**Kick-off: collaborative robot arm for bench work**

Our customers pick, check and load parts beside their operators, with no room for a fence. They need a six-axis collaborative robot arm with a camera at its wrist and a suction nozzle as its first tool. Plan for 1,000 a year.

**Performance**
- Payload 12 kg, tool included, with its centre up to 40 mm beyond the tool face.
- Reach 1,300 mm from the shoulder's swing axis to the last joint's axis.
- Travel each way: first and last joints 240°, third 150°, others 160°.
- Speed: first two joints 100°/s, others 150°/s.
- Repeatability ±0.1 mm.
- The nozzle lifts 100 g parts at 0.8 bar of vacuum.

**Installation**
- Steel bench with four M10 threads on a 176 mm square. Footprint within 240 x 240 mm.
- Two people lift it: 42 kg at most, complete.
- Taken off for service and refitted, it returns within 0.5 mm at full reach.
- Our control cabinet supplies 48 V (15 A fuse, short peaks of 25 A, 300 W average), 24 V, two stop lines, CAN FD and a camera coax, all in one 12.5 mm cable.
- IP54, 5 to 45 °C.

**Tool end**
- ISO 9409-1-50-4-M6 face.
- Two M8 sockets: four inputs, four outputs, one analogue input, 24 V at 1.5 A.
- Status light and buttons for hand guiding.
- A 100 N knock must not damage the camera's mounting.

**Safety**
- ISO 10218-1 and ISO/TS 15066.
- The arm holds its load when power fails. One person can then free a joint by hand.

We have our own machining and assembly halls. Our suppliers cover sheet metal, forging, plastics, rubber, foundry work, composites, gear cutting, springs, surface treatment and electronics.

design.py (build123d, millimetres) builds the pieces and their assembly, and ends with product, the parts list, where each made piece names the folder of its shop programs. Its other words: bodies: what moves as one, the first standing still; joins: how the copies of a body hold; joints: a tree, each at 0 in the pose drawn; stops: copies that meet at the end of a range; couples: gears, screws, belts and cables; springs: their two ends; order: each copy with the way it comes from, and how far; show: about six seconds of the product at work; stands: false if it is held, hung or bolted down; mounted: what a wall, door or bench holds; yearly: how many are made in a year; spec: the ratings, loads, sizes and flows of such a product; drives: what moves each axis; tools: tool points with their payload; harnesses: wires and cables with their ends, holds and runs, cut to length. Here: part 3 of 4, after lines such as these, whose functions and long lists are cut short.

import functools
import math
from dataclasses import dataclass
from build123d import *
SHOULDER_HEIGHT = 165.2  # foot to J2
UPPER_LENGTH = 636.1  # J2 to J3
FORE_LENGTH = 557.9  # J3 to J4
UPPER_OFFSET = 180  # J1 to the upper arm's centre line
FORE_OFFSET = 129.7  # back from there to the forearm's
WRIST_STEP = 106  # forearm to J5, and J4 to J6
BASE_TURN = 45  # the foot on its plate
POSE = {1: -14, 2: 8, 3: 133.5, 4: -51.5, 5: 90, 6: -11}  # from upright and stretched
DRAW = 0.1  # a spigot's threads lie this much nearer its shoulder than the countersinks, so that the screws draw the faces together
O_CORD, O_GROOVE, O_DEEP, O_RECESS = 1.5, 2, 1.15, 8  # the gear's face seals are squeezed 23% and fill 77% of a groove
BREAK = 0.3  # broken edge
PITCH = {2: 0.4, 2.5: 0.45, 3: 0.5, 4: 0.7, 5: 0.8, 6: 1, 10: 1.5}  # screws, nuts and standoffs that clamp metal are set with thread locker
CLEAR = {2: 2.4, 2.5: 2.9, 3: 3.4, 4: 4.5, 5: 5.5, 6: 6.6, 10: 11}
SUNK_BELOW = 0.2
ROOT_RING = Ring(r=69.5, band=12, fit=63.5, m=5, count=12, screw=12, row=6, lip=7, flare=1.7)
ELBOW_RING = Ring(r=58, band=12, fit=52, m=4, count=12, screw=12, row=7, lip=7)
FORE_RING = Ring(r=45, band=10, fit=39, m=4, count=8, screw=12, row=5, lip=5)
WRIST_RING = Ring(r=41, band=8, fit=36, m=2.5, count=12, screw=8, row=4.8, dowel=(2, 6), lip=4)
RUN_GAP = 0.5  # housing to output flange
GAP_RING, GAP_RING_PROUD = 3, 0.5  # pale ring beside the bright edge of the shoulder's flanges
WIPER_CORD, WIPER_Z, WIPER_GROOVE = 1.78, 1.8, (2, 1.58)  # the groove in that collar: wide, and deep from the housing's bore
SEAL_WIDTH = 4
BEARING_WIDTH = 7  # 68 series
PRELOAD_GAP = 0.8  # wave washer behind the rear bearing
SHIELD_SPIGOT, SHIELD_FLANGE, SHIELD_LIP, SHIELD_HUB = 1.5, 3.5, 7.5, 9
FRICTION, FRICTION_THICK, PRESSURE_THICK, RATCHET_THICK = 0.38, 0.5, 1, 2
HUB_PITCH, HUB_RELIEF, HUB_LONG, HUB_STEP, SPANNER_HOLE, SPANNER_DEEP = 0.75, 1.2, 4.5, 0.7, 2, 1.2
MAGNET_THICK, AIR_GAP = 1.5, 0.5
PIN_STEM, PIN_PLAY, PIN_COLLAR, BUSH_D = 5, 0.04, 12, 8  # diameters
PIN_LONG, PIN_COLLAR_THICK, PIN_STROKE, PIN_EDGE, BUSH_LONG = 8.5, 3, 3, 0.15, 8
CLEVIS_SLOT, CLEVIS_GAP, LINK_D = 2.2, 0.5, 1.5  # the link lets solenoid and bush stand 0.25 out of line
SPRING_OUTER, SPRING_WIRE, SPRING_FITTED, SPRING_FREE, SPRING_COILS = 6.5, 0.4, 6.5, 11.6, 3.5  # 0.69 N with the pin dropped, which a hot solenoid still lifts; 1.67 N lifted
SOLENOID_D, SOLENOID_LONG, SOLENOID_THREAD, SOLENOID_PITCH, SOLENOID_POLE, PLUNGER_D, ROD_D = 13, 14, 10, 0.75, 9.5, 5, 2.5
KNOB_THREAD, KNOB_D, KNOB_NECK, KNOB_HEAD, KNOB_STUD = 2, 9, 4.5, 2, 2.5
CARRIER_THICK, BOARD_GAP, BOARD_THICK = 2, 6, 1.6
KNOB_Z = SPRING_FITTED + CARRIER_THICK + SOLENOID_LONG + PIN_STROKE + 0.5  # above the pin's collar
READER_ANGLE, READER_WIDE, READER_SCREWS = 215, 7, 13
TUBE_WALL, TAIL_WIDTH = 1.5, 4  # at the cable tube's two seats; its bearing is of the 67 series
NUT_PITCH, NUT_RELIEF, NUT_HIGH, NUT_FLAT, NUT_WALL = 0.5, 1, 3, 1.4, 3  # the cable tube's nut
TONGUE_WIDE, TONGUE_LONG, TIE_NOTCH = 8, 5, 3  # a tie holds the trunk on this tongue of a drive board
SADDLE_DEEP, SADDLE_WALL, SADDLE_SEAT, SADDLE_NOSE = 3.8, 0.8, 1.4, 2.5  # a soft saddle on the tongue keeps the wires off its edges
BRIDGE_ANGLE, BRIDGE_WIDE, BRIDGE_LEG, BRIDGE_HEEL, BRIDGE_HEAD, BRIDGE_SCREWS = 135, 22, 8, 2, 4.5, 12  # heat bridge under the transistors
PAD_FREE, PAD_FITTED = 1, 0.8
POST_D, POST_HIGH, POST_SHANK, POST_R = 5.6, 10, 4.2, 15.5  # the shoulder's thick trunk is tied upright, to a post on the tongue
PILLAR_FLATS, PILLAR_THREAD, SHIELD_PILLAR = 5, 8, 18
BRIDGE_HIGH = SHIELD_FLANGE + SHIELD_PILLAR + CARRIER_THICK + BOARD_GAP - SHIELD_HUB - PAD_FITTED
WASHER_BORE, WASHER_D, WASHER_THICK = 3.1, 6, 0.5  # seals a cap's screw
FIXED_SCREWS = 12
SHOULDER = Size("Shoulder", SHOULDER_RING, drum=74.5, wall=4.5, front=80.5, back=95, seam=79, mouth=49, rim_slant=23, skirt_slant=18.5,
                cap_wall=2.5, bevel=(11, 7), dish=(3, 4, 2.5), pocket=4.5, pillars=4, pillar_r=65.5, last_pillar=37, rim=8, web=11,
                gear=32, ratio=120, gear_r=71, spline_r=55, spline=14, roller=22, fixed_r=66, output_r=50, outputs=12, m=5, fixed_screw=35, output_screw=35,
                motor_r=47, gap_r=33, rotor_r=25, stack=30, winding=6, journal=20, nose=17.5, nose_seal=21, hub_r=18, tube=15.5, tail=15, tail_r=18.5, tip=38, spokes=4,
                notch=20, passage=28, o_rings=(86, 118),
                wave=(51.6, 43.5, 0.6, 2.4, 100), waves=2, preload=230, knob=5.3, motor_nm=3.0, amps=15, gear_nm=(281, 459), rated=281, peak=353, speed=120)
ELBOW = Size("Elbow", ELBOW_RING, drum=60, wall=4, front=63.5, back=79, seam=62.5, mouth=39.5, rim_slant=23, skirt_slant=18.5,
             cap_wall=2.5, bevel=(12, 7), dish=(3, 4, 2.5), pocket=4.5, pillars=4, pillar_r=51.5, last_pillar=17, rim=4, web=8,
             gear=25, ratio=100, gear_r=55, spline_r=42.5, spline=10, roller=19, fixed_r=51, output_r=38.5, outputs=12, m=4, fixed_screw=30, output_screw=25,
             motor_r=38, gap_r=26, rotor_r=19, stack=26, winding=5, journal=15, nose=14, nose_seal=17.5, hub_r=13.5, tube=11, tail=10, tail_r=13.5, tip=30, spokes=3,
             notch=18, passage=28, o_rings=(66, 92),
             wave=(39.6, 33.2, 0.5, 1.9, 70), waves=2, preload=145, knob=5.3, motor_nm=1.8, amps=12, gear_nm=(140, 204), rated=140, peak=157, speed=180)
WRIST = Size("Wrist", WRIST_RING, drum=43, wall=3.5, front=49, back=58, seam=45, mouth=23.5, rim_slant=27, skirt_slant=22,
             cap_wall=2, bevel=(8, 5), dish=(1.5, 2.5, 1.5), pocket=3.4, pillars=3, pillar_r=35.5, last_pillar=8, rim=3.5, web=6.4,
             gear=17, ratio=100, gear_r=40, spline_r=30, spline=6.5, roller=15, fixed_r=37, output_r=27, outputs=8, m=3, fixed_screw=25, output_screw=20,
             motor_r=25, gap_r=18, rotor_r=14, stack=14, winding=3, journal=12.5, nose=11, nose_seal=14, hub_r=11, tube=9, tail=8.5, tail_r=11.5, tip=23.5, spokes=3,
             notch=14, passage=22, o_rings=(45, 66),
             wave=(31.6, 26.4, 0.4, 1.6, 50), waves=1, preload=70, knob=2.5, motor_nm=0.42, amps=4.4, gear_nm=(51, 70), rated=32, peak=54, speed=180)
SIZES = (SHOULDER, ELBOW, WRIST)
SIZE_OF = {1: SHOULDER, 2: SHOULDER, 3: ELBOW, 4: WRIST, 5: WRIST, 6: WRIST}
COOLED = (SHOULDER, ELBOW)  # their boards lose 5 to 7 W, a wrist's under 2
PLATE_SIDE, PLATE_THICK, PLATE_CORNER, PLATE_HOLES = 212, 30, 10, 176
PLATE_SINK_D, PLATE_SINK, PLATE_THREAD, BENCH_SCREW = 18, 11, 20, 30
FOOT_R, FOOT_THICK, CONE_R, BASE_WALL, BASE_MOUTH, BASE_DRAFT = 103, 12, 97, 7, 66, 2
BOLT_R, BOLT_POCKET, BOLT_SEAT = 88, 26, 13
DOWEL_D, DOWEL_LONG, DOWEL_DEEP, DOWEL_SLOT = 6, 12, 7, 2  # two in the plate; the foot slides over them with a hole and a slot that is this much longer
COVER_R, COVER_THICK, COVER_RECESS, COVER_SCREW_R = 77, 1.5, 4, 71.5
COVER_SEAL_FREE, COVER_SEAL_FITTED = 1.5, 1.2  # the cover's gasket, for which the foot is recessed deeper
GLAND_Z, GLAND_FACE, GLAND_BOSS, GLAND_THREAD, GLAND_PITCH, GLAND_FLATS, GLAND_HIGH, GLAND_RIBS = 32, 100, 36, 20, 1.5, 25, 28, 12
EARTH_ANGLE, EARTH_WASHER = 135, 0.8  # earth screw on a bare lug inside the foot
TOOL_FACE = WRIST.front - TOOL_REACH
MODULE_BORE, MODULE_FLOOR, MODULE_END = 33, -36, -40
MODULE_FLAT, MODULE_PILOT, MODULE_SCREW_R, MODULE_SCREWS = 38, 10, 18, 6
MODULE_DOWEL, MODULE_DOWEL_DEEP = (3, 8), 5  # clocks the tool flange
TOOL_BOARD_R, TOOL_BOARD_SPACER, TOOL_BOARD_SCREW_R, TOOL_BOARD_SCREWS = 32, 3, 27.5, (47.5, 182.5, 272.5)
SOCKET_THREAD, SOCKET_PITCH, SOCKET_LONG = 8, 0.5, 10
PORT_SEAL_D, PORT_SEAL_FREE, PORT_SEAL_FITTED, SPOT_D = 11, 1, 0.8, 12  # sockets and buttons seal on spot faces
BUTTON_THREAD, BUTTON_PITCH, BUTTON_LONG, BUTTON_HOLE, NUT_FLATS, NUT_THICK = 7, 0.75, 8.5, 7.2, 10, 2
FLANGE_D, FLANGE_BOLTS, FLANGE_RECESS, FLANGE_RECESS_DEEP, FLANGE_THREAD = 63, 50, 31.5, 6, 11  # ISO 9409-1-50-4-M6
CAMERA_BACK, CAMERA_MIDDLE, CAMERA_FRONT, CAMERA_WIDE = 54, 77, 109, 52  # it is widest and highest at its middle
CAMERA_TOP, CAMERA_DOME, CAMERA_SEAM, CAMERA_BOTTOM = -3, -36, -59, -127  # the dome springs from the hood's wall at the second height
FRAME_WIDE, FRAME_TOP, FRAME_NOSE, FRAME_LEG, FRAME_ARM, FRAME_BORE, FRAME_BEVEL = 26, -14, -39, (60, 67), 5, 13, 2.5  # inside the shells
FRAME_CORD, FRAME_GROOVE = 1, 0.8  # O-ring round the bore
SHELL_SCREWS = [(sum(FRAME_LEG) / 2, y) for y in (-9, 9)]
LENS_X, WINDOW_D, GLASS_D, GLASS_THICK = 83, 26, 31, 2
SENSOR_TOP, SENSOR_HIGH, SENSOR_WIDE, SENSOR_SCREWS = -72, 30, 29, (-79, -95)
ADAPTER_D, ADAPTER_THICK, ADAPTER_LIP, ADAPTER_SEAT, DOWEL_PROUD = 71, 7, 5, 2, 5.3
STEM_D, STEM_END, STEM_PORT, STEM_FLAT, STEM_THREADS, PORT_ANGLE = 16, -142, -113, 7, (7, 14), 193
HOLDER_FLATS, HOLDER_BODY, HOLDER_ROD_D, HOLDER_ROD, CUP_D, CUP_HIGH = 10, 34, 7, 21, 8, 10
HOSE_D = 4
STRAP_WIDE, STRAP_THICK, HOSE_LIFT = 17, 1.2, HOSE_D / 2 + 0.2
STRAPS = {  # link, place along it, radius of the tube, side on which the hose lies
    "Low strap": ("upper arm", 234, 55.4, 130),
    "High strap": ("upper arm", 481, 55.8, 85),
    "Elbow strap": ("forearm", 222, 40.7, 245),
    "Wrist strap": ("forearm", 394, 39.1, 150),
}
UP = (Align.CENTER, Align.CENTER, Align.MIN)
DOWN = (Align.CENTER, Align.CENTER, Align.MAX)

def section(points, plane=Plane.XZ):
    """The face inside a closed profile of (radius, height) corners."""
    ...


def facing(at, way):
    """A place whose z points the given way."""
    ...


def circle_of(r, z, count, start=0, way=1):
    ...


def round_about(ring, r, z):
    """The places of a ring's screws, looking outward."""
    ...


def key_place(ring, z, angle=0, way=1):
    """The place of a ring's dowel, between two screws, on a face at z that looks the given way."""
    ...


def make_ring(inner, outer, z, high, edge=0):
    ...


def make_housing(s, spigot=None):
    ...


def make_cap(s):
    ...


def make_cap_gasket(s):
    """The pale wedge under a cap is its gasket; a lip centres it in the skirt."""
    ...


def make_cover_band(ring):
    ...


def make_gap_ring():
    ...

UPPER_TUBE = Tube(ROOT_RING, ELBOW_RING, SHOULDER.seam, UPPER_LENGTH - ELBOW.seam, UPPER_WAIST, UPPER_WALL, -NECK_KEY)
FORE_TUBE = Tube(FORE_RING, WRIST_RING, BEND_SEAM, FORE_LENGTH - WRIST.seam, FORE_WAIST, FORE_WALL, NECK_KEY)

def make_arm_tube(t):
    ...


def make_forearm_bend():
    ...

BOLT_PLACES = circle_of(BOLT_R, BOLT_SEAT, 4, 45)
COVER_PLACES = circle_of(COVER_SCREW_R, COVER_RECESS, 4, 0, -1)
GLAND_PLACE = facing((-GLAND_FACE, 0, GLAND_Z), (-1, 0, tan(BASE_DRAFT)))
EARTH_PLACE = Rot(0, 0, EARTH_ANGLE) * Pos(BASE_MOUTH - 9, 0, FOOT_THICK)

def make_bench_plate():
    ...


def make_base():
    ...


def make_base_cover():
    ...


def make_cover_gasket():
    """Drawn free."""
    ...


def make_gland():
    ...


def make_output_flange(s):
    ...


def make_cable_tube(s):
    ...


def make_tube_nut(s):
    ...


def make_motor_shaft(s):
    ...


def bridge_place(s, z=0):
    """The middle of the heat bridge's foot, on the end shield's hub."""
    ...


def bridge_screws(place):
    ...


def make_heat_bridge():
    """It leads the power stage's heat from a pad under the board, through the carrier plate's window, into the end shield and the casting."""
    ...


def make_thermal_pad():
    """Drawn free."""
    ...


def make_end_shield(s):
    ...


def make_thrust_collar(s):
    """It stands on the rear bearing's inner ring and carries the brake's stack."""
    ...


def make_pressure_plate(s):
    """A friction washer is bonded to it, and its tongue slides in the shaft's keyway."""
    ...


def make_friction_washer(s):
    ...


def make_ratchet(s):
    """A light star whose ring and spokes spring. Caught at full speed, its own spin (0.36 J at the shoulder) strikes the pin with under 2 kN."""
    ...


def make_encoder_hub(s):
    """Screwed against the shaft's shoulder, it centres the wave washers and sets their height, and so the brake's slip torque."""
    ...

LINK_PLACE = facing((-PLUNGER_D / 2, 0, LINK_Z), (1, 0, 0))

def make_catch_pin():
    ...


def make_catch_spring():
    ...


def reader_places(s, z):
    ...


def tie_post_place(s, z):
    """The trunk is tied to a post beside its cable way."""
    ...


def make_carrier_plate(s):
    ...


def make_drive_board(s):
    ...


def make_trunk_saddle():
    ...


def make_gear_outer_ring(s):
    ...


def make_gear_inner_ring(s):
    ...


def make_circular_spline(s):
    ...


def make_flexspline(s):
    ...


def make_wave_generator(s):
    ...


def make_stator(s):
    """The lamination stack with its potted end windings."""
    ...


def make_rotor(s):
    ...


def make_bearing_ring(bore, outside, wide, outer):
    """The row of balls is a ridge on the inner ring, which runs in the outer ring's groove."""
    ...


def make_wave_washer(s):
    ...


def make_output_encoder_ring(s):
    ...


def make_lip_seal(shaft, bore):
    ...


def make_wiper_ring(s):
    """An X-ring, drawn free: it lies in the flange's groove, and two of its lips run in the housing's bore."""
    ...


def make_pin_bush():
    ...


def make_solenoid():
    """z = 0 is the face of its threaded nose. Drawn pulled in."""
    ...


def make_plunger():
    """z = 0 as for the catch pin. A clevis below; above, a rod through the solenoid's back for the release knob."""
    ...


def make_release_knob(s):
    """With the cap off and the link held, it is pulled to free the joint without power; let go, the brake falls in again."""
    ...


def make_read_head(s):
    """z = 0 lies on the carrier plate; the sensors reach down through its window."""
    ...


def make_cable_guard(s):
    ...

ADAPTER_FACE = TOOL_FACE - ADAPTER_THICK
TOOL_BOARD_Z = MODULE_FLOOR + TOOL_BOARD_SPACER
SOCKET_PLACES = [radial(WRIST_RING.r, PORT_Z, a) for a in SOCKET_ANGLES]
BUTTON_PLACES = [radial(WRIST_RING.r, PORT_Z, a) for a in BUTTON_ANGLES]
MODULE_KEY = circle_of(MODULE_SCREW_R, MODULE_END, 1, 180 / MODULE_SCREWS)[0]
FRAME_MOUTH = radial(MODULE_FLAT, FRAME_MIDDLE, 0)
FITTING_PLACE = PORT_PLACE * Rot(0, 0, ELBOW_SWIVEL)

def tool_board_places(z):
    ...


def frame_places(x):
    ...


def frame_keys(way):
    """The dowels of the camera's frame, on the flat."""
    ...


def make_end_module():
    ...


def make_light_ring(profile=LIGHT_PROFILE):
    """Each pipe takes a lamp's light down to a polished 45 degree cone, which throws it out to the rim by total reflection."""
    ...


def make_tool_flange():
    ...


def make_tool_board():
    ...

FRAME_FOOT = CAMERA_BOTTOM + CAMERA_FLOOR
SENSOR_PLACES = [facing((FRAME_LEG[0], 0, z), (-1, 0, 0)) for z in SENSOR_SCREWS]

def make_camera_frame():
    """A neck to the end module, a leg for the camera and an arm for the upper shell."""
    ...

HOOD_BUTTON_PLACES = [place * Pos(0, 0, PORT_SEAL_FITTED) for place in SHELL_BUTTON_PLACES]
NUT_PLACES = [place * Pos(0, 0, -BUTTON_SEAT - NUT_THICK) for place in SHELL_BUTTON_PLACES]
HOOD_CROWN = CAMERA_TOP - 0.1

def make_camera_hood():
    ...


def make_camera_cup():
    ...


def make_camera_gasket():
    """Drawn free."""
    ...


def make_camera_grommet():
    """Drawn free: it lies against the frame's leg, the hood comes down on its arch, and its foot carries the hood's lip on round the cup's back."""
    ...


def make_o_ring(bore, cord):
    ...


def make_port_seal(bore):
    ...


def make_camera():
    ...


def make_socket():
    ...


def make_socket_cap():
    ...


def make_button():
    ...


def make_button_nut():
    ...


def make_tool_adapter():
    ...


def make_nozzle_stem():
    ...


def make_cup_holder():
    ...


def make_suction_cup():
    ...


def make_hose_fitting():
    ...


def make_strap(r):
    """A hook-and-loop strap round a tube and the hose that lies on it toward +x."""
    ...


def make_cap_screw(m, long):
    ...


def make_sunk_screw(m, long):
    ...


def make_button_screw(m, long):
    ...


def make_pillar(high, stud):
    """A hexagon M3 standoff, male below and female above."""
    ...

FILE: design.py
def make_tie_post():
    with BuildPart() as post:
        Cylinder(3, BOARD_GAP - 1, align=UP)
        Cylinder(1, 3, align=DOWN)
    return post.part


def make_trunk_post():
    with BuildPart() as post:
        revolve(section([(1.5, -1.5), (POST_SHANK / 2, -1.5, BREAK), (POST_SHANK / 2, 0), (POST_D / 2, 0), (POST_D / 2, POST_HIGH, BREAK), (1.5, POST_HIGH)]), Axis.Z)
    return post.part


def make_disc(d, high):
    with BuildPart() as disc:
        Cylinder(d / 2, high, align=UP)
    return disc.part


# ================================================================ where the links stand
BENCH = Pos(0, 0, BENCH_SCREW + PLATE_SINK - PLATE_THICK)  # top of the steel bench; z = 0 lies at the tips of the screws in it
FOOT = BENCH * Pos(0, 0, PLATE_THICK) * Rot(0, 0, BASE_TURN)
LINK = {"base": FOOT, "shoulder": FOOT * Pos(0, 0, SHOULDER_HEIGHT) * Rot(0, 0, POSE[1])}
LINK["upper arm"] = LINK["shoulder"] * Pos(0, -UPPER_OFFSET, 0) * Rot(0, POSE[2], 0)
LINK["forearm"] = LINK["upper arm"] * Pos(0, FORE_OFFSET, UPPER_LENGTH) * Rot(0, POSE[3], 0)
LINK["wrist 1"] = LINK["forearm"] * Pos(0, -WRIST_STEP, FORE_LENGTH) * Rot(0, POSE[4], 0)
LINK["wrist 2"] = LINK["wrist 1"] * Pos(0, 0, WRIST_STEP) * Rot(0, 0, POSE[5])
CHAIN = [*LINK, "end module"]
HOUSED_IN = {1: "shoulder", 2: "upper arm", 3: "upper arm", 4: "forearm", 5: "wrist 1", 6: "wrist 2"}
OUTPUT_ON = {1: "base", 2: "shoulder", 3: "forearm", 4: "wrist 1", 5: "wrist 2", 6: "end module"}


def joint_frame(j, link, centre, cap, neck):
    return LINK[link] * Plane(centre, neck, cap).location * Pos(0, 0, -SIZE_OF[j].front)


JOINT = {  # of each housing
    1: joint_frame(1, "shoulder", (0, 0, 0), (0, 0, 1), (0, -1, 0)),
    2: joint_frame(2, "upper arm", (0, 0, 0), (0, -1, 0), (0, 0, 1)),
    3: joint_frame(3, "upper arm", (0, 0, UPPER_LENGTH), (0, -1, 0), (0, 0, -1)),
    4: joint_frame(4, "forearm", (0, 0, FORE_LENGTH), (0, 1, 0), (0, 0, -1)),
    5: joint_frame(5, "wrist 1", (0, 0, 0), (0, 0, -1), (0, 1, 0)),
    6: joint_frame(6, "wrist 2", (0, 0, 0), (0, 1, 0), (0, 0, -1)),
}
OUTPUT = {  # of each output flange
    1: joint_frame(1, "base", (0, 0, SHOULDER_HEIGHT), (0, 0, 1), (1, 0, 0)),
    2: joint_frame(2, "shoulder", (0, -UPPER_OFFSET, 0), (0, -1, 0), (0, 0, 1)),
    3: joint_frame(3, "forearm", (0, -FORE_OFFSET, 0), (0, -1, 0), (0, 0, 1)),
    4: joint_frame(4, "wrist 1", (0, WRIST_STEP, 0), (0, 1, 0), (0, 0, -1)),
    5: joint_frame(5, "wrist 2", (0, 0, -WRIST_STEP), (0, 0, -1), (0, 1, 0)),
    6: joint_frame(6, "wrist 2", (0, 0, 0), (0, 1, 0), (0, 0, 1)) * Rot(0, 0, POSE[6]),
}
HAND = OUTPUT[6]
NOZZLE = HAND * Rot(0, 0, PORT_ANGLE)
OVER = Rot(180, 0, 0)
TOOL_TIP = STEM_END - HOLDER_BODY - HOLDER_ROD


def housed(s, piece, places=(Pos(),), frames=JOINT):
    """A piece at these places in every joint of one size."""
    return [frames[j] * place * piece for j in frames if SIZE_OF[j] is s for place in places]


def on_output(s, piece, places=(Pos(),)):
    return housed(s, piece, places, OUTPUT)


def in_all(piece, places):
    return [JOINT[j] * place * piece for j in JOINT for place in places(SIZE_OF[j])]


def each(frame, places, piece):
    return [frame * place * piece for place in places]


def levels(*heights):
    return [Pos(0, 0, z) for z in heights]


def pillar_places(s, z):
    return [Rot(0, 0, s.pillar_start + 360 * k / s.pillars) * Pos(s.pillar_r, 0, z) for k in range(s.pillars)]


def reader_place(s):
    return [Rot(0, 0, READER_ANGLE) * Pos(0, 0, s.carrier_z + CARRIER_THICK)]


def ratchet_place(s):
    return [Pos(0, 0, s.ratchet_z) * Rot(0, 0, 180 / s.spokes - 90)]


def saddle_place(s):
    return [] if s is SHOULDER else [Plane((TONGUE_LONG - s.eye_r - SADDLE_DEEP, 0, s.board_z + BOARD_THICK / 2), (0, 0, 1), (1, 0, 0)).location]


def bridge_places(s, z=0):
    return [bridge_place(s, z)] if s in COOLED else []


def spline_seals(s):
    return on_output(s, make_o_ring(s.o_rings[0], O_CORD), levels(-O_DEEP / 2))


def brim_seals(s):
    return housed(s, make_o_ring(s.o_rings[1], O_CORD), levels(s.seat + O_DEEP / 2))


def brake_place(s, below=0):
    return [Pos(0, -s.pin_r, s.carrier_z - below)]


def catch_place(s, place=Pos()):
    return [brake_place(s, SPRING_FITTED)[0] * place]


def flange_screw_places(s):
    return round_about(s.ring, s.ring.floor - SUNK_BELOW + DRAW, s.out_face - s.ring.row + DRAW)


def tube_screws(link, t, end):
    ring, z, way = t.ends()[end]
    return each(LINK[link], round_about(ring, ring.floor - SUNK_BELOW + DRAW, z + way * (ring.lip + ring.row - DRAW)), make_sunk_screw(ring.m, ring.screw))


def flange_dowels(s):
    return on_output(s, make_disc(*s.ring.dowel), [key_place(s.ring, s.out_face - s.ring.dowel_deep)])

def tube_dowel(link, t, end):
    ring, z, way = t.ends()[end]
    return LINK[link] * key_place(ring, z + way * ring.dowel_deep, t.key, -way) * make_disc(*ring.dowel)


def strap_place(name):
    link, along, r, side = STRAPS[name]
    return LINK[link] * Pos(0, 0, along) * Rot(0, 0, side)


def strap(name):
    return strap_place(name) * make_strap(STRAPS[name][2])


if __name__ == "__main__":
    S, E, W = SIZES
    assembly = Compound(children=[
        BENCH * make_bench_plate(),  # Bench plate-1
        *each(BENCH * Pos(0, 0, PLATE_THICK - PLATE_SINK), GridLocations(PLATE_HOLES, PLATE_HOLES, 2, 2), make_cap_screw(10, BENCH_SCREW)),  # Bench screw
        FOOT * make_base(),  # Base-1
        *each(FOOT, BOLT_PLACES, make_ring(5.25, 10, 0, 2)),  # Base washer
        *each(FOOT * Pos(0, 0, 2), BOLT_PLACES, make_cap_screw(10, 30)),  # Base bolt
        *each(FOOT, circle_of(BOLT_R, -DOWEL_LONG / 2, 2, 90), make_disc(DOWEL_D, DOWEL_LONG)),  # Dowel
        FOOT * Pos(0, 0, COVER_RECESS - COVER_THICK) * make_base_cover(),  # Base cover-1
        FOOT * Pos(0, 0, COVER_RECESS + COVER_SEAL_FITTED - COVER_SEAL_FREE) * make_cover_gasket(),  # Base cover gasket-1
        *each(FOOT * Pos(0, 0, -COVER_THICK), COVER_PLACES, make_button_screw(3, 8)),  # Cover screw
        FOOT * GLAND_PLACE * make_gland(),  # Cable gland-1
        FOOT * EARTH_PLACE * make_ring(2.15, 4, 0, EARTH_WASHER),  # Earth washer-1
        FOOT * EARTH_PLACE * Pos(0, 0, EARTH_WASHER) * make_cap_screw(4, 6),  # Earth screw-1
        JOINT[1] * make_housing(S),  # Shoulder housing-1
        JOINT[2] * make_housing(S, ROOT_RING),  # Arm root housing-1
        LINK["upper arm"] * make_arm_tube(UPPER_TUBE),  # Upper tube-1
        JOINT[3] * make_housing(E, ELBOW_RING),  # Elbow housing-1
        LINK["forearm"] * make_forearm_bend(),  # Forearm bend-1
        LINK["forearm"] * make_arm_tube(FORE_TUBE),  # Forearm tube-1
        JOINT[4] * make_housing(W, WRIST_RING),  # Forearm housing-1
        *each(Pos(), (JOINT[5], JOINT[6]), make_housing(W)),  # Wrist housing
        *tube_screws("upper arm", UPPER_TUBE, 0),  # Root screw
        *tube_screws("upper arm", UPPER_TUBE, 1),  # Upper tube screw
        *tube_screws("forearm", FORE_TUBE, 0),  # Bend screw
        *tube_screws("forearm", FORE_TUBE, 1),  # Forearm tube screw
        *[tube_dowel("upper arm", UPPER_TUBE, end) for end in (0, 1)],  # Upper tube dowel
        tube_dowel("forearm", FORE_TUBE, 0),  # Bend dowel-1
        tube_dowel("forearm", FORE_TUBE, 1),  # Forearm tube dowel-1
        *on_output(S, make_cover_band(S.ring), levels(S.out_end)),  # Shoulder cover band
        *on_output(S, make_gap_ring(), levels(-RUN_GAP - GAP_RING)),  # Shoulder gap ring
        *on_output(E, make_cover_band(E.ring), levels(E.out_end)),  # Elbow cover band
        LINK["upper arm"] * Pos(0, 0, UPPER_TUBE.end - E.ring.lip - E.ring.band) * make_cover_band(E.ring),  # Elbow cover band-2
        *each(Pos(), [OUTPUT[j] * Pos(0, 0, W.out_end) for j in (4, 5)], make_cover_band(W.ring)),  # Wrist cover band
        LINK["forearm"] * Pos(0, 0, FORE_TUBE.end - W.ring.lip - W.ring.band) * make_cover_band(W.ring),  # Wrist cover band-3
        HAND * Pos(0, 0, W.out_end) * make_cover_band(W.ring),  # Module cover band-1
        LINK["upper arm"] * Pos(0, 0, UPPER_TUBE.start + ROOT_RING.lip) * make_cover_band(ROOT_RING),  # Root cover band-1
        LINK["forearm"] * Pos(0, 0, FORE_TUBE.start + FORE_RING.lip) * make_cover_band(FORE_RING),  # Forearm cover band-1
        *housed(S, make_cap(S)),  # Shoulder cap
        *housed(S, make_cap_gasket(S)),  # Shoulder cap gasket
        *housed(S, make_gear_outer_ring(S)),  # Shoulder output bearing outer ring
        *housed(S, make_flexspline(S)),  # Shoulder flexspline
        *housed(S, make_wave_generator(S)),  # Shoulder wave generator
        *on_output(S, make_circular_spline(S)),  # Shoulder circular spline
        *on_output(S, make_gear_inner_ring(S)),  # Shoulder output bearing inner ring
        *housed(S, make_cap_screw(S.m, S.fixed_screw), circle_of(S.fixed_r, S.spline + 1, FIXED_SCREWS, S.fixed_start, -1)),  # Shoulder gear screw
        *on_output(S, make_wiper_ring(S)),  # Shoulder wiper ring
        *spline_seals(S),  # Shoulder spline seal
        *brim_seals(S),  # Shoulder brim seal
        *on_output(S, make_output_flange(S)),  # Shoulder output flange
        *on_output(S, make_cap_screw(S.m, S.output_screw), circle_of(S.output_r, -S.web, S.outputs, 0, -1)),  # Shoulder output screw
        *on_output(S, make_sunk_screw(S.ring.m, S.ring.screw), flange_screw_places(S)),  # Shoulder flange screw
        *flange_dowels(S),  # Shoulder flange dowel
        *on_output(S, make_lip_seal(S.nose, S.nose_seal), levels(-SEAL_WIDTH)),  # Shoulder front seal
        *housed(S, make_lip_seal(S.journal, S.seal_r), [Pos(0, 0, S.seat + SEAL_WIDTH) * OVER]),  # Shoulder rear seal
        *on_output(S, make_cable_tube(S)),  # Shoulder cable tube
        *on_output(S, make_cable_guard(S), [Pos(0, 0, S.out_end) * OVER, Pos(0, 0, S.tube_end)]),  # Shoulder cable guard
        *housed(S, make_stator(S)),  # Shoulder stator
        *housed(S, make_rotor(S)),  # Shoulder rotor
        *housed(S, make_motor_shaft(S)),  # Shoulder motor shaft
        *housed(S, make_bearing_ring(S.journal, S.bearing_r, BEARING_WIDTH, False), levels(S.bearing_z, S.rear_z)),  # Shoulder ball bearing inner ring
        *housed(S, make_bearing_ring(S.journal, S.bearing_r, BEARING_WIDTH, True), levels(S.bearing_z, S.rear_z)),  # Shoulder ball bearing outer ring
        *housed(S, make_ring(S.journal + 3, S.bearing_r - 0.2, S.collar_z, PRELOAD_GAP)),  # Shoulder preload washer
        *housed(S, make_end_shield(S)),  # Shoulder end shield
        *housed(S, make_thrust_collar(S)),  # Shoulder thrust collar
        *housed(S, make_pressure_plate(S), levels(*S.pressure_zs)),  # Shoulder pressure plate
        *housed(S, make_friction_washer(S), levels(*S.friction_zs)),  # Shoulder friction washer
        *housed(S, make_ratchet(S), ratchet_place(S)),  # Shoulder brake ratchet
        *housed(S, make_wave_washer(S), levels(*S.wave_zs)),  # Shoulder brake wave washer
        *housed(S, make_encoder_hub(S)),  # Shoulder encoder hub
        *housed(S, make_ring(S.track_r, S.disc_r, S.shaft_end - HUB_STEP, HUB_STEP + AIR_GAP + MAGNET_THICK)),  # Shoulder motor encoder ring
        *on_output(S, make_output_encoder_ring(S)),  # Shoulder output encoder ring
        *on_output(S, make_bearing_ring(S.tail, S.tail_r, TAIL_WIDTH, False), levels(S.tail_z)),  # Shoulder tube bearing inner ring
        *housed(S, make_bearing_ring(S.tail, S.tail_r, TAIL_WIDTH, True), levels(S.tail_z)),  # Shoulder tube bearing outer ring
        *on_output(S, make_tube_nut(S)),  # Shoulder tube nut
        *housed(S, make_release_knob(S), catch_place(S, Pos(0, 0, KNOB_Z))),  # Shoulder release knob
        *housed(S, make_carrier_plate(S), levels(S.carrier_z)),  # Shoulder carrier plate
        *housed(S, make_read_head(S), reader_place(S)),  # Shoulder encoder head
        *housed(S, make_drive_board(S), levels(S.board_z)),  # Shoulder drive board
        *housed(S, make_trunk_post(), [Pos(POST_R, 0, S.board_z + BOARD_THICK)]),  # Trunk post
        *housed(S, make_pillar(S.last_pillar, 6), pillar_places(S, S.board_z + BOARD_THICK)),  # Shoulder cap standoff
        *housed(E, make_cap(E)),  # Elbow cap
        *housed(E, make_cap_gasket(E)),  # Elbow cap gasket
        *housed(E, make_gear_outer_ring(E)),  # Elbow output bearing outer ring
        *housed(E, make_flexspline(E)),  # Elbow flexspline
        *housed(E, make_wave_generator(E)),  # Elbow wave generator
        *on_output(E, make_circular_spline(E)),  # Elbow circular spline
        *on_output(E, make_gear_inner_ring(E)),  # Elbow output bearing inner ring
        *housed(E, make_cap_screw(E.m, E.fixed_screw), circle_of(E.fixed_r, E.spline + 1, FIXED_SCREWS, E.fixed_start, -1)),  # Elbow gear screw
        *on_output(E, make_wiper_ring(E)),  # Elbow wiper ring
        *spline_seals(E),  # Elbow spline seal
        *brim_seals(E),  # Elbow brim seal
        *on_output(E, make_output_flange(E)),  # Elbow output flange
        *on_output(E, make_cap_screw(E.m, E.output_screw), circle_of(E.output_r, -E.web, E.outputs, 0, -1)),  # Elbow output screw
        *on_output(E, make_sunk_screw(E.ring.m, E.ring.screw), flange_screw_places(E)),  # Elbow flange screw
        *flange_dowels(E),  # Elbow flange dowel
        *on_output(E, make_lip_seal(E.nose, E.nose_seal), levels(-SEAL_WIDTH)),  # Elbow front seal
        *housed(E, make_lip_seal(E.journal, E.seal_r), [Pos(0, 0, E.seat + SEAL_WIDTH) * OVER]),  # Elbow rear seal
        *on_output(E, make_cable_tube(E)),  # Elbow cable tube
        *on_output(E, make_cable_guard(E), [Pos(0, 0, E.out_end) * OVER, Pos(0, 0, E.tube_end)]),  # Elbow cable guard
        *housed(E, make_stator(E)),  # Elbow stator
        *housed(E, make_rotor(E)),  # Elbow rotor
        *housed(E, make_motor_shaft(E)),  # Elbow motor shaft
        *housed(E, make_bearing_ring(E.journal, E.bearing_r, BEARING_WIDTH, False), levels(E.bearing_z, E.rear_z)),  # Elbow ball bearing inner ring
        *housed(E, make_bearing_ring(E.journal, E.bearing_r, BEARING_WIDTH, True), levels(E.bearing_z, E.rear_z)),  # Elbow ball bearing outer ring
        *housed(E, make_ring(E.journal + 3, E.bearing_r - 0.2, E.collar_z, PRELOAD_GAP)),  # Elbow preload washer
        *housed(E, make_end_shield(E)),  # Elbow end shield
        *housed(E, make_thrust_collar(E)),  # Elbow thrust collar
        *housed(E, make_pressure_plate(E), levels(*E.pressure_zs)),  # Elbow pressure plate
        *housed(E, make_friction_washer(E), levels(*E.friction_zs)),  # Elbow friction washer
        *housed(E, make_ratchet(E), ratchet_place(E)),  # Elbow brake ratchet
        *housed(E, make_wave_washer(E), levels(*E.wave_zs)),  # Elbow brake wave washer
        *housed(E, make_encoder_hub(E)),  # Elbow encoder hub
        *housed(E, make_ring(E.track_r, E.disc_r, E.shaft_end - HUB_STEP, HUB_STEP + AIR_GAP + MAGNET_THICK)),  # Elbow motor encoder ring
        *on_output(E, make_output_encoder_ring(E)),  # Elbow output encoder ring
        *on_output(E, make_bearing_ring(E.tail, E.tail_r, TAIL_WIDTH, False), levels(E.tail_z)),  # Elbow tube bearing inner ring
        *housed(E, make_bearing_ring(E.tail, E.tail_r, TAIL_WIDTH, True), levels(E.tail_z)),  # Elbow tube bearing outer ring
        *on_output(E, make_tube_nut(E)),  # Elbow tube nut
        *housed(E, make_release_knob(E), catch_place(E, Pos(0, 0, KNOB_Z))),  # Elbow release knob
        *housed(E, make_carrier_plate(E), levels(E.carrier_z)),  # Elbow carrier plate
        *housed(E, make_read_head(E), reader_place(E)),  # Elbow encoder head
        *housed(E, make_drive_board(E), levels(E.board_z)),  # Elbow drive board
        *housed(E, make_pillar(E.last_pillar, 6), pillar_places(E, E.board_z + BOARD_THICK)),  # Elbow cap standoff
        *housed(W, make_cap(W)),  # Wrist cap
        *housed(W, make_cap_gasket(W)),  # Wrist cap gasket
        *housed(W, make_gear_outer_ring(W)),  # Wrist output bearing outer ring
        *housed(W, make_flexspline(W)),  # Wrist flexspline
        *housed(W, make_wave_generator(W)),  # Wrist wave generator
        *on_output(W, make_circular_spline(W)),  # Wrist circular spline
        *on_output(W, make_gear_inner_ring(W)),  # Wrist output bearing inner ring
        *housed(W, make_cap_screw(W.m, W.fixed_screw), circle_of(W.fixed_r, W.spline + 1, FIXED_SCREWS, W.fixed_start, -1)),  # Wrist gear screw
        *on_output(W, make_wiper_ring(W)),  # Wrist wiper ring
        *spline_seals(W),  # Wrist spline seal
        *brim_seals(W),  # Wrist brim seal
        *on_output(W, make_output_flange(W)),  # Wrist output flange
        *on_output(W, make_cap_screw(W.m, W.output_screw), circle_of(W.output_r, -W.web, W.outputs, 0, -1)),  # Wrist output screw
        *on_output(W, make_sunk_screw(W.ring.m, W.ring.screw), flange_screw_places(W)),  # Wrist flange screw
        *flange_dowels(W),  # Wrist flange dowel
        *on_output(W, make_lip_seal(W.nose, W.nose_seal), levels(-SEAL_WIDTH)),  # Wrist front seal
        *housed(W, make_lip_seal(W.journal, W.seal_r), [Pos(0, 0, W.seat + SEAL_WIDTH) * OVER]),  # Wrist rear seal
        *on_output(W, make_cable_tube(W)),  # Wrist cable tube
        *on_output(W, make_cable_guard(W), [Pos(0, 0, W.out_end) * OVER, Pos(0, 0, W.tube_end)]),  # Wrist cable guard
        *housed(W, make_stator(W)),  # Wrist stator
        *housed(W, make_rotor(W)),  # Wrist rotor
        *housed(W, make_motor_shaft(W)),  # Wrist motor shaft
        *housed(W, make_bearing_ring(W.journal, W.bearing_r, BEARING_WIDTH, False), levels(W.bearing_z, W.rear_z)),  # Wrist ball bearing inner ring
        *housed(W, make_bearing_ring(W.journal, W.bearing_r, BEARING_WIDTH, True), levels(W.bearing_z, W.rear_z)),  # Wrist ball bearing outer ring
        *housed(W, make_ring(W.journal + 3, W.bearing_r - 0.2, W.collar_z, PRELOAD_GAP)),  # Wrist preload washer
        *housed(W, make_end_shield(W)),  # Wrist end shield
        *housed(W, make_thrust_collar(W)),  # Wrist thrust collar
        *housed(W, make_pressure_plate(W), levels(*W.pressure_zs)),  # Wrist pressure plate
        *housed(W, make_friction_washer(W), levels(*W.friction_zs)),  # Wrist friction washer
        *housed(W, make_ratchet(W), ratchet_place(W)),  # Wrist brake ratchet
        *housed(W, make_wave_washer(W), levels(*W.wave_zs)),  # Wrist brake wave washer
        *housed(W, make_encoder_hub(W)),  # Wrist encoder hub
        *housed(W, make_ring(W.track_r, W.disc_r, W.shaft_end - HUB_STEP, HUB_STEP + AIR_GAP + MAGNET_THICK)),  # Wrist motor encoder ring
        *on_output(W, make_output_encoder_ring(W)),  # Wrist output encoder ring
        *on_output(W, make_bearing_ring(W.tail, W.tail_r, TAIL_WIDTH, False), levels(W.tail_z)),  # Wrist tube bearing inner ring
        *housed(W, make_bearing_ring(W.tail, W.tail_r, TAIL_WIDTH, True), levels(W.tail_z)),  # Wrist tube bearing outer ring
        *on_output(W, make_tube_nut(W)),  # Wrist tube nut
        *housed(W, make_release_knob(W), catch_place(W, Pos(0, 0, KNOB_Z))),  # Wrist release knob
        *housed(W, make_carrier_plate(W), levels(W.carrier_z)),  # Wrist carrier plate
        *housed(W, make_read_head(W), reader_place(W)),  # Wrist encoder head
        *housed(W, make_drive_board(W), levels(W.board_z)),  # Wrist drive board
        *housed(W, make_pillar(W.last_pillar, 6), pillar_places(W, W.board_z + BOARD_THICK)),  # Wrist cap standoff
        *in_all(make_pillar(SHIELD_PILLAR, 8), lambda s: pillar_places(s, s.shield_z + SHIELD_FLANGE)),  # Shield standoff
        *in_all(make_pillar(BOARD_GAP, 8), lambda s: pillar_places(s, s.carrier_z + CARRIER_THICK)),  # Board standoff
        *in_all(make_ring(WASHER_BORE / 2, WASHER_D / 2, 0, WASHER_THICK), lambda s: pillar_places(s, s.boss_z + s.cap_wall)),  # Cap washer
        *in_all(make_cap_screw(3, 8), lambda s: pillar_places(s, s.boss_z + s.cap_wall + WASHER_THICK)),  # Cap screw
        *in_all(make_cap_screw(2, 4), lambda s: reader_places(s, s.carrier_z + CARRIER_THICK + 2)),  # Encoder screw
        *in_all(make_tie_post(), lambda s: tie_post_place(s, s.carrier_z + CARRIER_THICK)),  # Tie post
        *in_all(make_trunk_saddle(), saddle_place),  # Trunk saddle
        *in_all(make_heat_bridge(), bridge_places),  # Heat bridge
        *in_all(make_sunk_screw(3, 25), lambda s: [at for place in bridge_places(s, BRIDGE_HIGH - SUNK_BELOW) for at in bridge_screws(place)]),  # Bridge screw
        *in_all(make_thermal_pad(), lambda s: bridge_places(s, BRIDGE_HIGH)),  # Thermal pad
        *in_all(make_solenoid(), brake_place),  # Brake solenoid
        *in_all(make_plunger(), catch_place),  # Solenoid plunger
        *in_all(make_disc(LINK_D, PLUNGER_D), lambda s: catch_place(s, LINK_PLACE)),  # Link pin
        *in_all(make_pin_bush(), lambda s: [Pos(0, -s.pin_r, s.shield_z + SHIELD_HUB)]),  # Pin bush
        *in_all(make_catch_pin(), catch_place),  # Catch pin
        *in_all(make_catch_spring(), catch_place),  # Catch spring
        HAND * make_end_module(),  # End module-1
        HAND * make_light_ring(),  # Light ring-1
        HAND * make_tool_flange(),  # Tool flange-1
        HAND * MODULE_KEY * Pos(0, 0, -MODULE_DOWEL_DEEP) * make_disc(*MODULE_DOWEL),  # Module dowel-1
        *each(HAND, circle_of(MODULE_SCREW_R, MODULE_FLOOR - SUNK_BELOW, MODULE_SCREWS), make_sunk_screw(4, 12)),  # Module screw
        *each(HAND, tool_board_places(MODULE_FLOOR), make_ring(1.6, 3, 0, TOOL_BOARD_SPACER)),  # Board spacer
        HAND * Pos(0, 0, TOOL_BOARD_Z) * make_tool_board(),  # Tool board-1
        *each(HAND, tool_board_places(TOOL_BOARD_Z + BOARD_THICK), make_button_screw(3, 8)),  # Board screw
        *each(HAND, SOCKET_PLACES[:1], make_socket()),  # Digital socket
        *each(HAND, SOCKET_PLACES[1:], make_socket()),  # Analogue socket
        *each(HAND, SOCKET_PLACES, make_socket_cap()),  # Socket cap
        *each(HAND, SOCKET_PLACES, make_port_seal(SOCKET_THREAD)),  # Socket seal
        *each(HAND, BUTTON_PLACES + HOOD_BUTTON_PLACES, make_button()),  # Button
        *each(HAND, BUTTON_PLACES + HOOD_BUTTON_PLACES, make_port_seal(BUTTON_THREAD)),  # Button seal
        *each(HAND, NUT_PLACES, make_button_nut()),  # Button nut
        HAND * make_camera_frame(),  # Camera frame-1
        *each(HAND * Pos(MODULE_DOWEL_DEEP, 0, 0), frame_keys(-1), make_disc(*MODULE_DOWEL)),  # Frame dowel
        HAND * FRAME_MOUTH * Pos(0, 0, FRAME_GROOVE / 2) * make_o_ring(FRAME_BORE, FRAME_CORD),  # Frame seal-1
        HAND * make_camera_gasket(),  # Camera gasket-1
        HAND * make_camera_grommet(),  # Camera grommet-1
        *each(HAND, frame_places(FRAME_LEG[1]), make_cap_screw(3, 35)),  # Frame screw
        HAND * make_camera(),  # Camera-1
        HAND * Pos(LENS_X, 0, FRAME_FOOT + GLASS_THICK + 2) * make_ring(8, 14, 0, 3),  # Ring light-1
        *each(HAND * Pos(SUNK_BELOW, 0, 0), SENSOR_PLACES, make_sunk_screw(3, 12)),  # Camera screw
        HAND * make_camera_hood(),  # Camera hood-1
        HAND * make_camera_cup(),  # Camera cup-1
        HAND * Pos(LENS_X, 0, FRAME_FOOT) * make_disc(GLASS_D, GLASS_THICK),  # Camera window-1
        HAND * Pos(CAMERA_MIDDLE, 0, HOOD_CROWN - SUNK_BELOW) * make_sunk_screw(3, 16),  # Hood screw-1
        *each(HAND, [Pos(x, y, CAMERA_BOTTOM + SUNK_BELOW) * OVER for x, y in SHELL_SCREWS], make_sunk_screw(3, 8)),  # Cup screw
        HAND * Pos(FLANGE_BOLTS / 2, 0, TOOL_FACE - DOWEL_PROUD) * make_disc(DOWEL_D, DOWEL_LONG),  # Dowel-3
        HAND * make_tool_adapter(),  # Tool adapter-1
        *each(HAND, circle_of(FLANGE_BOLTS / 2, ADAPTER_FACE, 4, 45, -1), make_cap_screw(6, 16)),  # Adapter screw
        NOZZLE * make_nozzle_stem(),  # Nozzle stem-1
        HAND * Pos(0, 0, TOOL_FACE - SUNK_BELOW) * make_sunk_screw(6, 16),  # Stem screw-1
        NOZZLE * FITTING_PLACE * make_hose_fitting(),  # Hose fitting-1
        HAND * Pos(0, 0, STEM_END) * make_cup_holder(),  # Cup holder-1
        HAND * Pos(0, 0, TOOL_TIP) * make_suction_cup(),  # Suction cup-1
        strap("Low strap"),  # Low strap-1
        strap("High strap"),  # High strap-1
        strap("Elbow strap"),  # Elbow strap-1
        strap("Wrist strap"),  # Wrist strap-1
    ])


# ================================================================ the product
GREY_PAINT, CAP_GREY, BAND_GREY, PALE = "#686765 paint", "#5e5c5b plastic", "#7b7a7a rubber", "#c8c9c8 anodised aluminium"
CASTING, BAR = "aluminium A356", "aluminium 6061-T6"


def made(name, material, finish, folder=None, **more):
    return {name: {"folder": folder or name.lower().replace(" ", "_"), "material": material, "finish": finish, **more}}


def bought(name, what, material=None, finish=None, grams=None, **more):
    facts = {"material": material, "finish": finish, "grams": grams}
    return {name: {"bought": what, **{key: value for key, value in facts.items() if value}, **more}}


def point(frame, *at):
    return [round(v, 3) for v in (frame * Pos(*at)).position]


def way(frame, *along):
    return [round(v, 6) for v in (frame * Pos(*along)).position - frame.position]


def thread(male, d, start, end, pitch=None, place=Pos()):
    return {"male": male, "d": d, "pitch": pitch or PITCH[d], "from": point(place, 0, 0, start), "to": point(place, 0, 0, end)}


def dowel_size(sizes):
    return "ISO2338 {}x{}".format(*sizes)


def standoff(name, high, stud):
    return bought(name, f"hexagon standoff M3 x {high:g}, male and female, stud {stud}", "steel", "zinc steel", round(0.14 * high + 0.3, 1),
                  threads=[thread(True, 3, 0, -stud), thread(False, 3, high, high - min(high - 1, 7))])


GRAMS = {  # outer ring, inner ring, circular spline, flexspline, wave generator, stator, rotor, ball bearing
    SHOULDER: (930, 800, 440, 170, 300, 760, 280, 33), ELBOW: (460, 370, 170, 95, 150, 450, 180, 26), WRIST: (190, 150, 65, 50, 45, 112, 42, 22)}


def joint_pieces(s):
    n, g, m = s.name, GRAMS[s], s.m
    gear = f"strain wave reducer, high-torque hat type {s.gear} with sealed crossed roller bearing, {s.ratio} to 1, {s.gear_nm[0]} N m average, {s.gear_nm[1]} N m peak"
    motor = f"frameless torque motor {2 * s.motor_r} x {s.stack}, bore {2 * s.rotor_r}, 48 V, {s.motor_nm} N m continuous at {s.amps} A"
    bearing = f"sealed ball bearing {2 * s.journal:g} x {2 * s.bearing_r:g} x {BEARING_WIDTH}"
    tube_bearing = f"shielded ball bearing {2 * s.tail:g} x {2 * s.tail_r:g} x {TAIL_WIDTH}"
    outside, inside, sheet, high, newtons = s.wave
    return {
        **made(f"{n} cap", "PC-ABS", CAP_GREY),
        **made(f"{n} cap gasket", "silicone", "#dcdcda rubber"),
        **made(f"{n} cover band", "rubber NBR", BAND_GREY),
        **made(f"{n} output flange", "aluminium 7075-T6", "#dfe0e2 aluminium"),
        **made(f"{n} cable tube", BAR, "aluminium", threads=[thread(True, 2 * s.tail, s.tube_end, s.nut_z + NUT_RELIEF / 2, NUT_PITCH)]),
        **made(f"{n} tube nut", "brass C360", "brass", threads=[thread(False, 2 * s.tail, s.tube_end, s.nut_z, NUT_PITCH)]),
        **made(f"{n} motor shaft", "alloy steel 42CrMo4", "bright steel", threads=[thread(True, 2 * s.hub_r, s.shaft_end, s.hub_z + HUB_RELIEF, HUB_PITCH)]),
        **made(f"{n} end shield", BAR, "aluminium"),
        **made(f"{n} thrust collar", "free-cutting steel 11SMnPb30", "bright steel"),
        **made(f"{n} pressure plate", "spring steel", "blackened steel"),
        **made(f"{n} brake ratchet", "spring steel", "blackened steel"),
        **made(f"{n} encoder hub", "free-cutting steel 11SMnPb30", "bright steel", threads=[thread(False, 2 * s.hub_r, s.shaft_end, s.hub_z, HUB_PITCH)]),
        **made(f"{n} carrier plate", "aluminium 5052-H32", "aluminium"),
        **made(f"{n} drive board", "FR4", "green"),
        **bought(f"{n} output bearing outer ring", gear, "bearing steel", "bright steel", g[0]),
        **bought(f"{n} output bearing inner ring", gear, "bearing steel", "bright steel", g[1],
                 threads=[thread(False, m, 0, 3 * m, place=p) for p in circle_of(s.output_r, s.spline, s.outputs)]),
        **bought(f"{n} circular spline", gear, "ductile iron", "grey steel", g[2]),
        **bought(f"{n} flexspline", gear, "alloy steel", "bright steel", g[3]),
        **bought(f"{n} wave generator", gear, "bearing steel", "bright steel", g[4]),
        **bought(f"{n} stator", motor, "laminated silicon steel", "copper", g[5]),
        **bought(f"{n} rotor", motor, "steel ring with neodymium magnets", "nickel", g[6]),
        **bought(f"{n} ball bearing inner ring", bearing, "bearing steel", "bright steel", round(0.3 * g[7])),
        **bought(f"{n} ball bearing outer ring", bearing, "bearing steel", "bright steel", round(0.7 * g[7])),
        **bought(f"{n} tube bearing inner ring", tube_bearing, "bearing steel", "bright steel", round(0.2 * s.tail)),
        **bought(f"{n} tube bearing outer ring", tube_bearing, "bearing steel", "bright steel", round(0.35 * s.tail)),
        **bought(f"{n} front seal", f"shaft seal {2 * s.nose:g} x {2 * s.nose_seal:g} x {SEAL_WIDTH}, NBR", "rubber NBR", "black rubber", 2),
        **bought(f"{n} rear seal", f"shaft seal {2 * s.journal:g} x {2 * s.seal_r:g} x {SEAL_WIDTH}, NBR", "rubber NBR", "black rubber", 2),
        **bought(f"{n} wiper ring", f"X-ring seal {2 * s.gear_r - 4} x {WIPER_CORD}, NBR, greased", "rubber NBR", "black rubber", 1),
        **bought(f"{n} spline seal", f"ORING {s.o_rings[0]}x{O_CORD}"),
        **bought(f"{n} brim seal", f"ORING {s.o_rings[1]}x{O_CORD}"),
        **bought(f"{n} cable guard", f"rubber edge bush for a {2 * s.way_r:g} mm bore", "rubber", "black rubber", 0.5),
        **bought(f"{n} preload washer", f"wave washer for a {2 * s.bearing_r:g} mm bearing, 2 mm free, {s.preload} N at {PRELOAD_GAP} mm", "spring steel", "blackened steel", 1.5),
        **bought(f"{n} brake wave washer", f"wave spring washer {outside} x {inside} x {sheet}, {newtons} N at {high} mm", "spring steel", "blackened steel",
                 round(0.0062 * (outside ** 2 - inside ** 2) * sheet, 1), flexible=True),
        **bought(f"{n} friction washer", f"clutch facing ring {2 * s.friction_rs[1]:g} x {2 * s.friction_rs[0]:g} x {FRICTION_THICK}, organic, dry, friction {FRICTION}",
                 "resin-bonded aramid", "#5a4632 plastic", 0.6),
        **bought(f"{n} release knob", f"knurled thumb nut M{KNOB_THREAD}, {KNOB_D} across, {s.knob} high", "aluminium", "aluminium", 0.4, threads=[thread(False, KNOB_THREAD, 0, s.knob)]),
        **bought(f"{n} flange dowel", dowel_size(s.ring.dowel)),
        **bought(f"{n} motor encoder ring", f"magnetic encoder ring {2 * s.disc_r:g}, incremental", "steel", "black", round(0.37 * s.disc_r)),
        **bought(f"{n} output encoder ring", f"magnetic encoder ring {2 * (s.track_r - AIR_GAP):g}, absolute, 19 bit", "steel", "black", 6),
        **bought(f"{n} encoder head", f"dual magnetic encoder read head {2 * s.disc_r:g}, 3.3 V", "epoxy", "black plastic", 3),
        **bought(f"{n} gear screw", f"ISO4762 M{m}x{s.fixed_screw}"),
        **bought(f"{n} output screw", f"ISO4762 M{m}x{s.output_screw}"),
        **bought(f"{n} flange screw", f"ISO10642 M{s.ring.m}x{s.ring.screw}"),
        **standoff(f"{n} cap standoff", s.last_pillar, 6),
    }


SOLENOID = f"tubular push-pull solenoid {SOLENOID_D} x {SOLENOID_LONG} with clevis and rod, 12 V, 1.6 N at stroke 3 with a pulse of 0.9 A to pull in, 2.5 N held with 1.5 W"
CAMERA = "5 megapixel autofocus camera module with GMSL2 coax link and LED ring light, 5 V 2.5 W"

SOCKET_THREADS = [thread(True, SOCKET_THREAD, 0, -SOCKET_LONG, SOCKET_PITCH), thread(True, SOCKET_THREAD, 1, 4, 1)]
PIECES = {
    **made("Bench plate", BAR, "#1b1b1d paint"),
    **made("Base", CASTING, "#9da2a8 paint"),
    **made("Base cover", "aluminium 5052-H32", "aluminium"),
    **{name: made(name, CASTING, GREY_PAINT)[name]
       for name in ("Shoulder housing", "Arm root housing", "Upper tube", "Elbow housing", "Forearm bend", "Forearm tube", "Forearm housing", "Wrist housing")},
    **made("Root cover band", "rubber NBR", BAND_GREY),
    **made("Forearm cover band", "rubber NBR", BAND_GREY),
    **made("Module cover band", "rubber NBR", "#c8c9c8 rubber", "wrist_cover_band"),
    **joint_pieces(SHOULDER), **joint_pieces(ELBOW), **joint_pieces(WRIST),
    **made("Shoulder gap ring", "rubber NBR", "#c8c9c8 rubber"),
    **made("Heat bridge", "aluminium 6063-T6", "aluminium"),
    **made("Trunk saddle", "TPU", "black plastic"),
    **made("Catch pin", "alloy steel 42CrMo4", "bright steel"),
    **made("Catch spring", "spring steel", "steel"),
    **made("End module", BAR, PALE),
    **made("Light ring", "PC", "#8ff0b8 plastic"),
    **made("Tool flange", BAR, PALE),
    **made("Tool board", "FR4", "green"),
    **made("Camera frame", BAR, PALE),
    **made("Camera hood", "PC-ABS", "#d9d9d8 plastic"),
    **made("Camera cup", "PC-ABS", "#d9d9d8 plastic"),
    **made("Camera gasket", "silicone", "#dcdcda rubber"),
    **made("Camera grommet", "silicone", "#dcdcda rubber"),
    **made("Tool adapter", BAR, "aluminium"),
    **made("Nozzle stem", BAR, "aluminium"),
    **{name: {"bought": size} for name, size in {
        "Bench screw": f"ISO4762 M10x{BENCH_SCREW}", "Base bolt": "ISO4762 M10x30", "Base washer": "ISO7089 M10", "Dowel": "ISO2338 6x12", "Cover screw": "ISO7380 M3x8",
        "Earth screw": "ISO4762 M4x6", "Root screw": "ISO10642 M5x12", "Upper tube screw": "ISO10642 M4x12", "Bend screw": "ISO10642 M4x12",
        "Forearm tube screw": "ISO10642 M2.5x8", "Cap screw": "ISO4762 M3x8", "Encoder screw": "ISO4762 M2x4", "Module screw": "ISO10642 M4x12",
        "Board screw": "ISO7380 M3x8", "Frame screw": "ISO4762 M3x35", "Camera screw": "ISO10642 M3x12", "Hood screw": "ISO10642 M3x16",
        "Cup screw": "ISO10642 M3x8", "Adapter screw": "ISO4762 M6x16", "Stem screw": "ISO10642 M6x16", "Frame seal": f"ORING {FRAME_BORE}x{FRAME_CORD}",
        "Upper tube dowel": dowel_size(ROOT_RING.dowel), "Bend dowel": dowel_size(FORE_RING.dowel), "Forearm tube dowel": dowel_size(WRIST_RING.dowel),
        "Module dowel": dowel_size(MODULE_DOWEL), "Frame dowel": dowel_size(MODULE_DOWEL), "Bridge screw": "ISO10642 M3x25",
        "Link pin": dowel_size((LINK_D, PLUNGER_D))}.items()},
    **standoff("Shield standoff", SHIELD_PILLAR, 8),
    **standoff("Board standoff", BOARD_GAP, 8),
    **bought("Tie post", "round standoff 6 x 5, male M2, stud 3", "brass", "nickel", 1, threads=[thread(True, 2, 0, -3)]),
    **bought("Trunk post", f"broaching standoff for circuit boards, {POST_D} x {POST_HIGH}, knurled shank {POST_SHANK}", "steel", "zinc steel", 1.2),
    **bought("Thermal pad", f"thermal gap pad {BRIDGE_WIDE} x {BRIDGE_WIDE} x {PAD_FREE}, insulating, adhesive on one side, conductivity 3 W/mK", "silicone", "#8a93a6 rubber", 1.4),
    **bought("Earth washer", "serrated lock washer DIN 6798 A 4.3", "spring steel", "zinc steel", 0.2),
    **bought("Base cover gasket", f"flat gasket {2 * COVER_R} x {2 * BASE_MOUTH + 1} x {COVER_SEAL_FREE} with four {CLEAR[3]} mm holes, soft closed-cell silicone", "silicone", "#dcdcda rubber", 4),
    **bought("Cap washer", f"sealing washer {WASHER_BORE} x {WASHER_D} x {WASHER_THICK}, nylon", "PA6", "black plastic", 0.01),
    **bought("Board spacer", "nylon spacer sleeve 3.2 x 6 x 3", "PA6", "white plastic", 0.1),
    **bought("Cable gland", "cable gland M20 x 1.5, cable 7 to 13 mm, nylon, IP68", "PA6", "black plastic", 12, threads=[thread(True, GLAND_THREAD, 0, -9, GLAND_PITCH)]),
    **bought("Brake solenoid", SOLENOID, "steel", "zinc steel", 13, threads=[thread(True, SOLENOID_THREAD, CARRIER_THICK, 0, SOLENOID_PITCH)]),
    **bought("Solenoid plunger", SOLENOID, "steel", "nickel", 2.5, threads=[thread(True, KNOB_THREAD, KNOB_Z + KNOB_STUD, KNOB_Z)]),
    **bought("Pin bush", f"hardened drill bush DIN 179 A, {PIN_STEM} x {BUSH_D} x {BUSH_LONG}", "hardened steel", "bright steel", 2),
    **bought("Socket seal", f"sealing washer {SOCKET_THREAD} x {PORT_SEAL_D} x {PORT_SEAL_FREE}, NBR", "rubber NBR", "black rubber", 0.1),
    **bought("Button seal", f"sealing washer {BUTTON_THREAD} x {PORT_SEAL_D} x {PORT_SEAL_FREE}, silicone", "silicone", "#dcdcda rubber", 0.1),
    **bought("Digital socket", "circular connector M8, 8 pins, panel, 30 V 1.5 A", "brass", "nickel", 5, threads=SOCKET_THREADS),
    **bought("Analogue socket", "circular connector M8, 5 pins, panel, 30 V 3 A", "brass", "nickel", 5, threads=SOCKET_THREADS),
    **bought("Socket cap", "screw cap for an M8 connector", "PA6", "black plastic", 0.4, threads=[thread(False, SOCKET_THREAD, 1, 4.5, 1)]),
    **bought("Button", "sealed panel push button 7 mm, flat top, momentary, 24 V 0.1 A", "brass", "#b8b8b8 plastic", 3, threads=[thread(True, BUTTON_THREAD, 0, -BUTTON_LONG, BUTTON_PITCH)]),
    **bought("Button nut", "panel nut M7 x 0.75, 10 across flats", "brass", "nickel", 0.8, threads=[thread(False, BUTTON_THREAD, 0, NUT_THICK, BUTTON_PITCH)]),
    **bought("Camera", CAMERA, "aluminium", "black", 60, threads=[thread(False, 3, 0, -6.5, place=facing((FRAME_LEG[1], 0, z), (-1, 0, 0))) for z in SENSOR_SCREWS]),
    **bought("Ring light", CAMERA, "FR4", "white", 4),
    **bought("Camera window", "glass disc 31 x 2, anti-reflection coated", "glass", "clear", 4),
    **bought("Hose fitting", f"miniature push-in swivel elbow M5, {HOSE_D} mm tube", "brass", "white plastic", 4, threads=[thread(True, 5, 0, -4)]),
    **bought("Cup holder", "suction cup extension M5, 55 long", "brass", "nickel", 28,
             threads=[thread(True, 5, 0, 5), thread(False, 5, TOOL_TIP - STEM_END, TOOL_TIP - STEM_END + 5)]),
    **bought("Suction cup", "vacuum suction cup 8 mm, flat, silicone, M5 male", "silicone", "white rubber", 2, threads=[thread(True, 5, 0, 4)]),
    **{name: bought(name, f"hook-and-loop strap {STRAP_WIDE} wide", "fabric", "#5562ad fabric", 4)[name] for name in STRAPS},
}
PIECES["Bench screw"].update(hosted=True, finish="blackened steel")


def numbered(name, count, first=1):
    return [f"{name}-{k}" for k in range(first, first + count)]


def of(j, *parts):
    """The copies of these parts in joint j. A part with a capital is common to all sizes."""
    s, names = SIZE_OF[j], []
    for part in parts:
        def count(size):
            many = {"gear screw": FIXED_SCREWS, "output screw": size.outputs, "flange screw": size.ring.count, "Cap screw": size.pillars, "Cap washer": size.pillars, "Encoder screw": 2,
                    "cable guard": 2, "ball bearing inner ring": 2, "ball bearing outer ring": 2, "friction washer": 2, "pressure plate": 2, "brake wave washer": size.waves,
                    "Heat bridge": size in COOLED, "Thermal pad": size in COOLED, "Bridge screw": 2 * (size in COOLED), "gap ring": size is SHOULDER,
                    "Trunk saddle": size is not SHOULDER}
            return size.pillars if part.endswith("standoff") else many.get(part, 1)
        common = part[0].isupper()
        before = sum(count(SIZE_OF[i]) for i in range(1, j) if common or SIZE_OF[i] is s)
        names += numbered(part if common else f"{s.name} {part}", count(s), before + 1)
    return names


HOUSING = {1: "Shoulder housing-1", 2: "Arm root housing-1", 3: "Elbow housing-1", 4: "Forearm housing-1", 5: "Wrist housing-1", 6: "Wrist housing-2"}
SOCKET = {1: "Base-1", 2: HOUSING[1], 3: "Forearm bend-1", 4: HOUSING[5], 5: HOUSING[6], 6: "End module-1"}  # what each output flange enters
BAND = {**{j: of(j, "cover band")[0] for j in range(1, 6)}, 6: "Module cover band-1"}
BODIES = {
    "base": ["Bench plate-1", "Base-1"],
    "shoulder": ["Trunk post-1"],
    "upper arm": ["Trunk post-2", "Upper tube-1", *numbered("Root screw", ROOT_RING.count), *numbered("Upper tube screw", ELBOW_RING.count), *numbered("Upper tube dowel", 2),
                  "Root cover band-1", "Elbow cover band-2", "Low strap-1", "High strap-1"],
    "forearm": ["Forearm bend-1", "Forearm tube-1", *numbered("Bend screw", FORE_RING.count), *numbered("Forearm tube screw", WRIST_RING.count),
                "Bend dowel-1", "Forearm tube dowel-1", "Forearm cover band-1", "Wrist cover band-3", "Elbow strap-1", "Wrist strap-1"],
    "wrist 1": [],
    "wrist 2": [],
    "end module": ["End module-1", "Light ring-1", "Tool flange-1", *numbered("Module screw", MODULE_SCREWS), *numbered("Board spacer", 3), "Tool board-1",
                   *numbered("Board screw", 3), "Digital socket-1", "Analogue socket-1", *numbered("Socket cap", 2), *numbered("Button", 4), "Camera frame-1",
                   *numbered("Frame screw", 4), "Camera-1", "Ring light-1", *numbered("Camera screw", 2), "Camera hood-1", "Camera cup-1", "Camera window-1",
                   *numbered("Button nut", 2), "Hood screw-1", *numbered("Cup screw", 2), "Dowel-3", "Tool adapter-1", *numbered("Adapter screw", 4), "Nozzle stem-1", "Stem screw-1",
                   "Hose fitting-1", "Cup holder-1", "Suction cup-1", "Module dowel-1", *numbered("Socket seal", 2), *numbered("Button seal", 4), "Frame seal-1", "Camera gasket-1",
                   "Camera grommet-1", *numbered("Frame dowel", 2)],
}
JOINS = [["Dowel-1", "Bench plate-1", "press"], ["Dowel-2", "Bench plate-1", "press"], ["Dowel-3", "Tool flange-1", "press"],
         *[[copy, "Upper tube-1", "press"] for copy in numbered("Upper tube dowel", 2)], ["Module dowel-1", "Tool flange-1", "press"],
         ["Bend dowel-1", "Forearm tube-1", "press"], ["Forearm tube dowel-1", "Forearm tube-1", "press"],
         *[[copy, "Camera frame-1", "press"] for copy in numbered("Frame dowel", 2)],
         ["Camera window-1", "Camera cup-1", "glue"], ["Light ring-1", "End module-1", "glue"],
         *[[*of(j, "Trunk post", "drive board"), "press"] for j in (1, 2)],
         *[[f"{name}-1", "Upper tube-1" if link == "upper arm" else "Forearm tube-1", "tie"] for name, (link, *_) in STRAPS.items()]]  # a strap closes on its own hooks
JOINTS, COUPLES, DRIVES, STOPS, SPRINGS, ORDER = [], [], [], [], [], []


def put(copies, frame=None, along=(0, 0, 1), travel=40):
    return {"put": copies, "from": way(frame, *along), "travel": travel} if frame else {"put": copies}


def screwed_in(copies, frame, places):
    """Each along its own axis."""
    return [put([copy], frame * place, travel=20) for copy, place in zip(copies, places)]
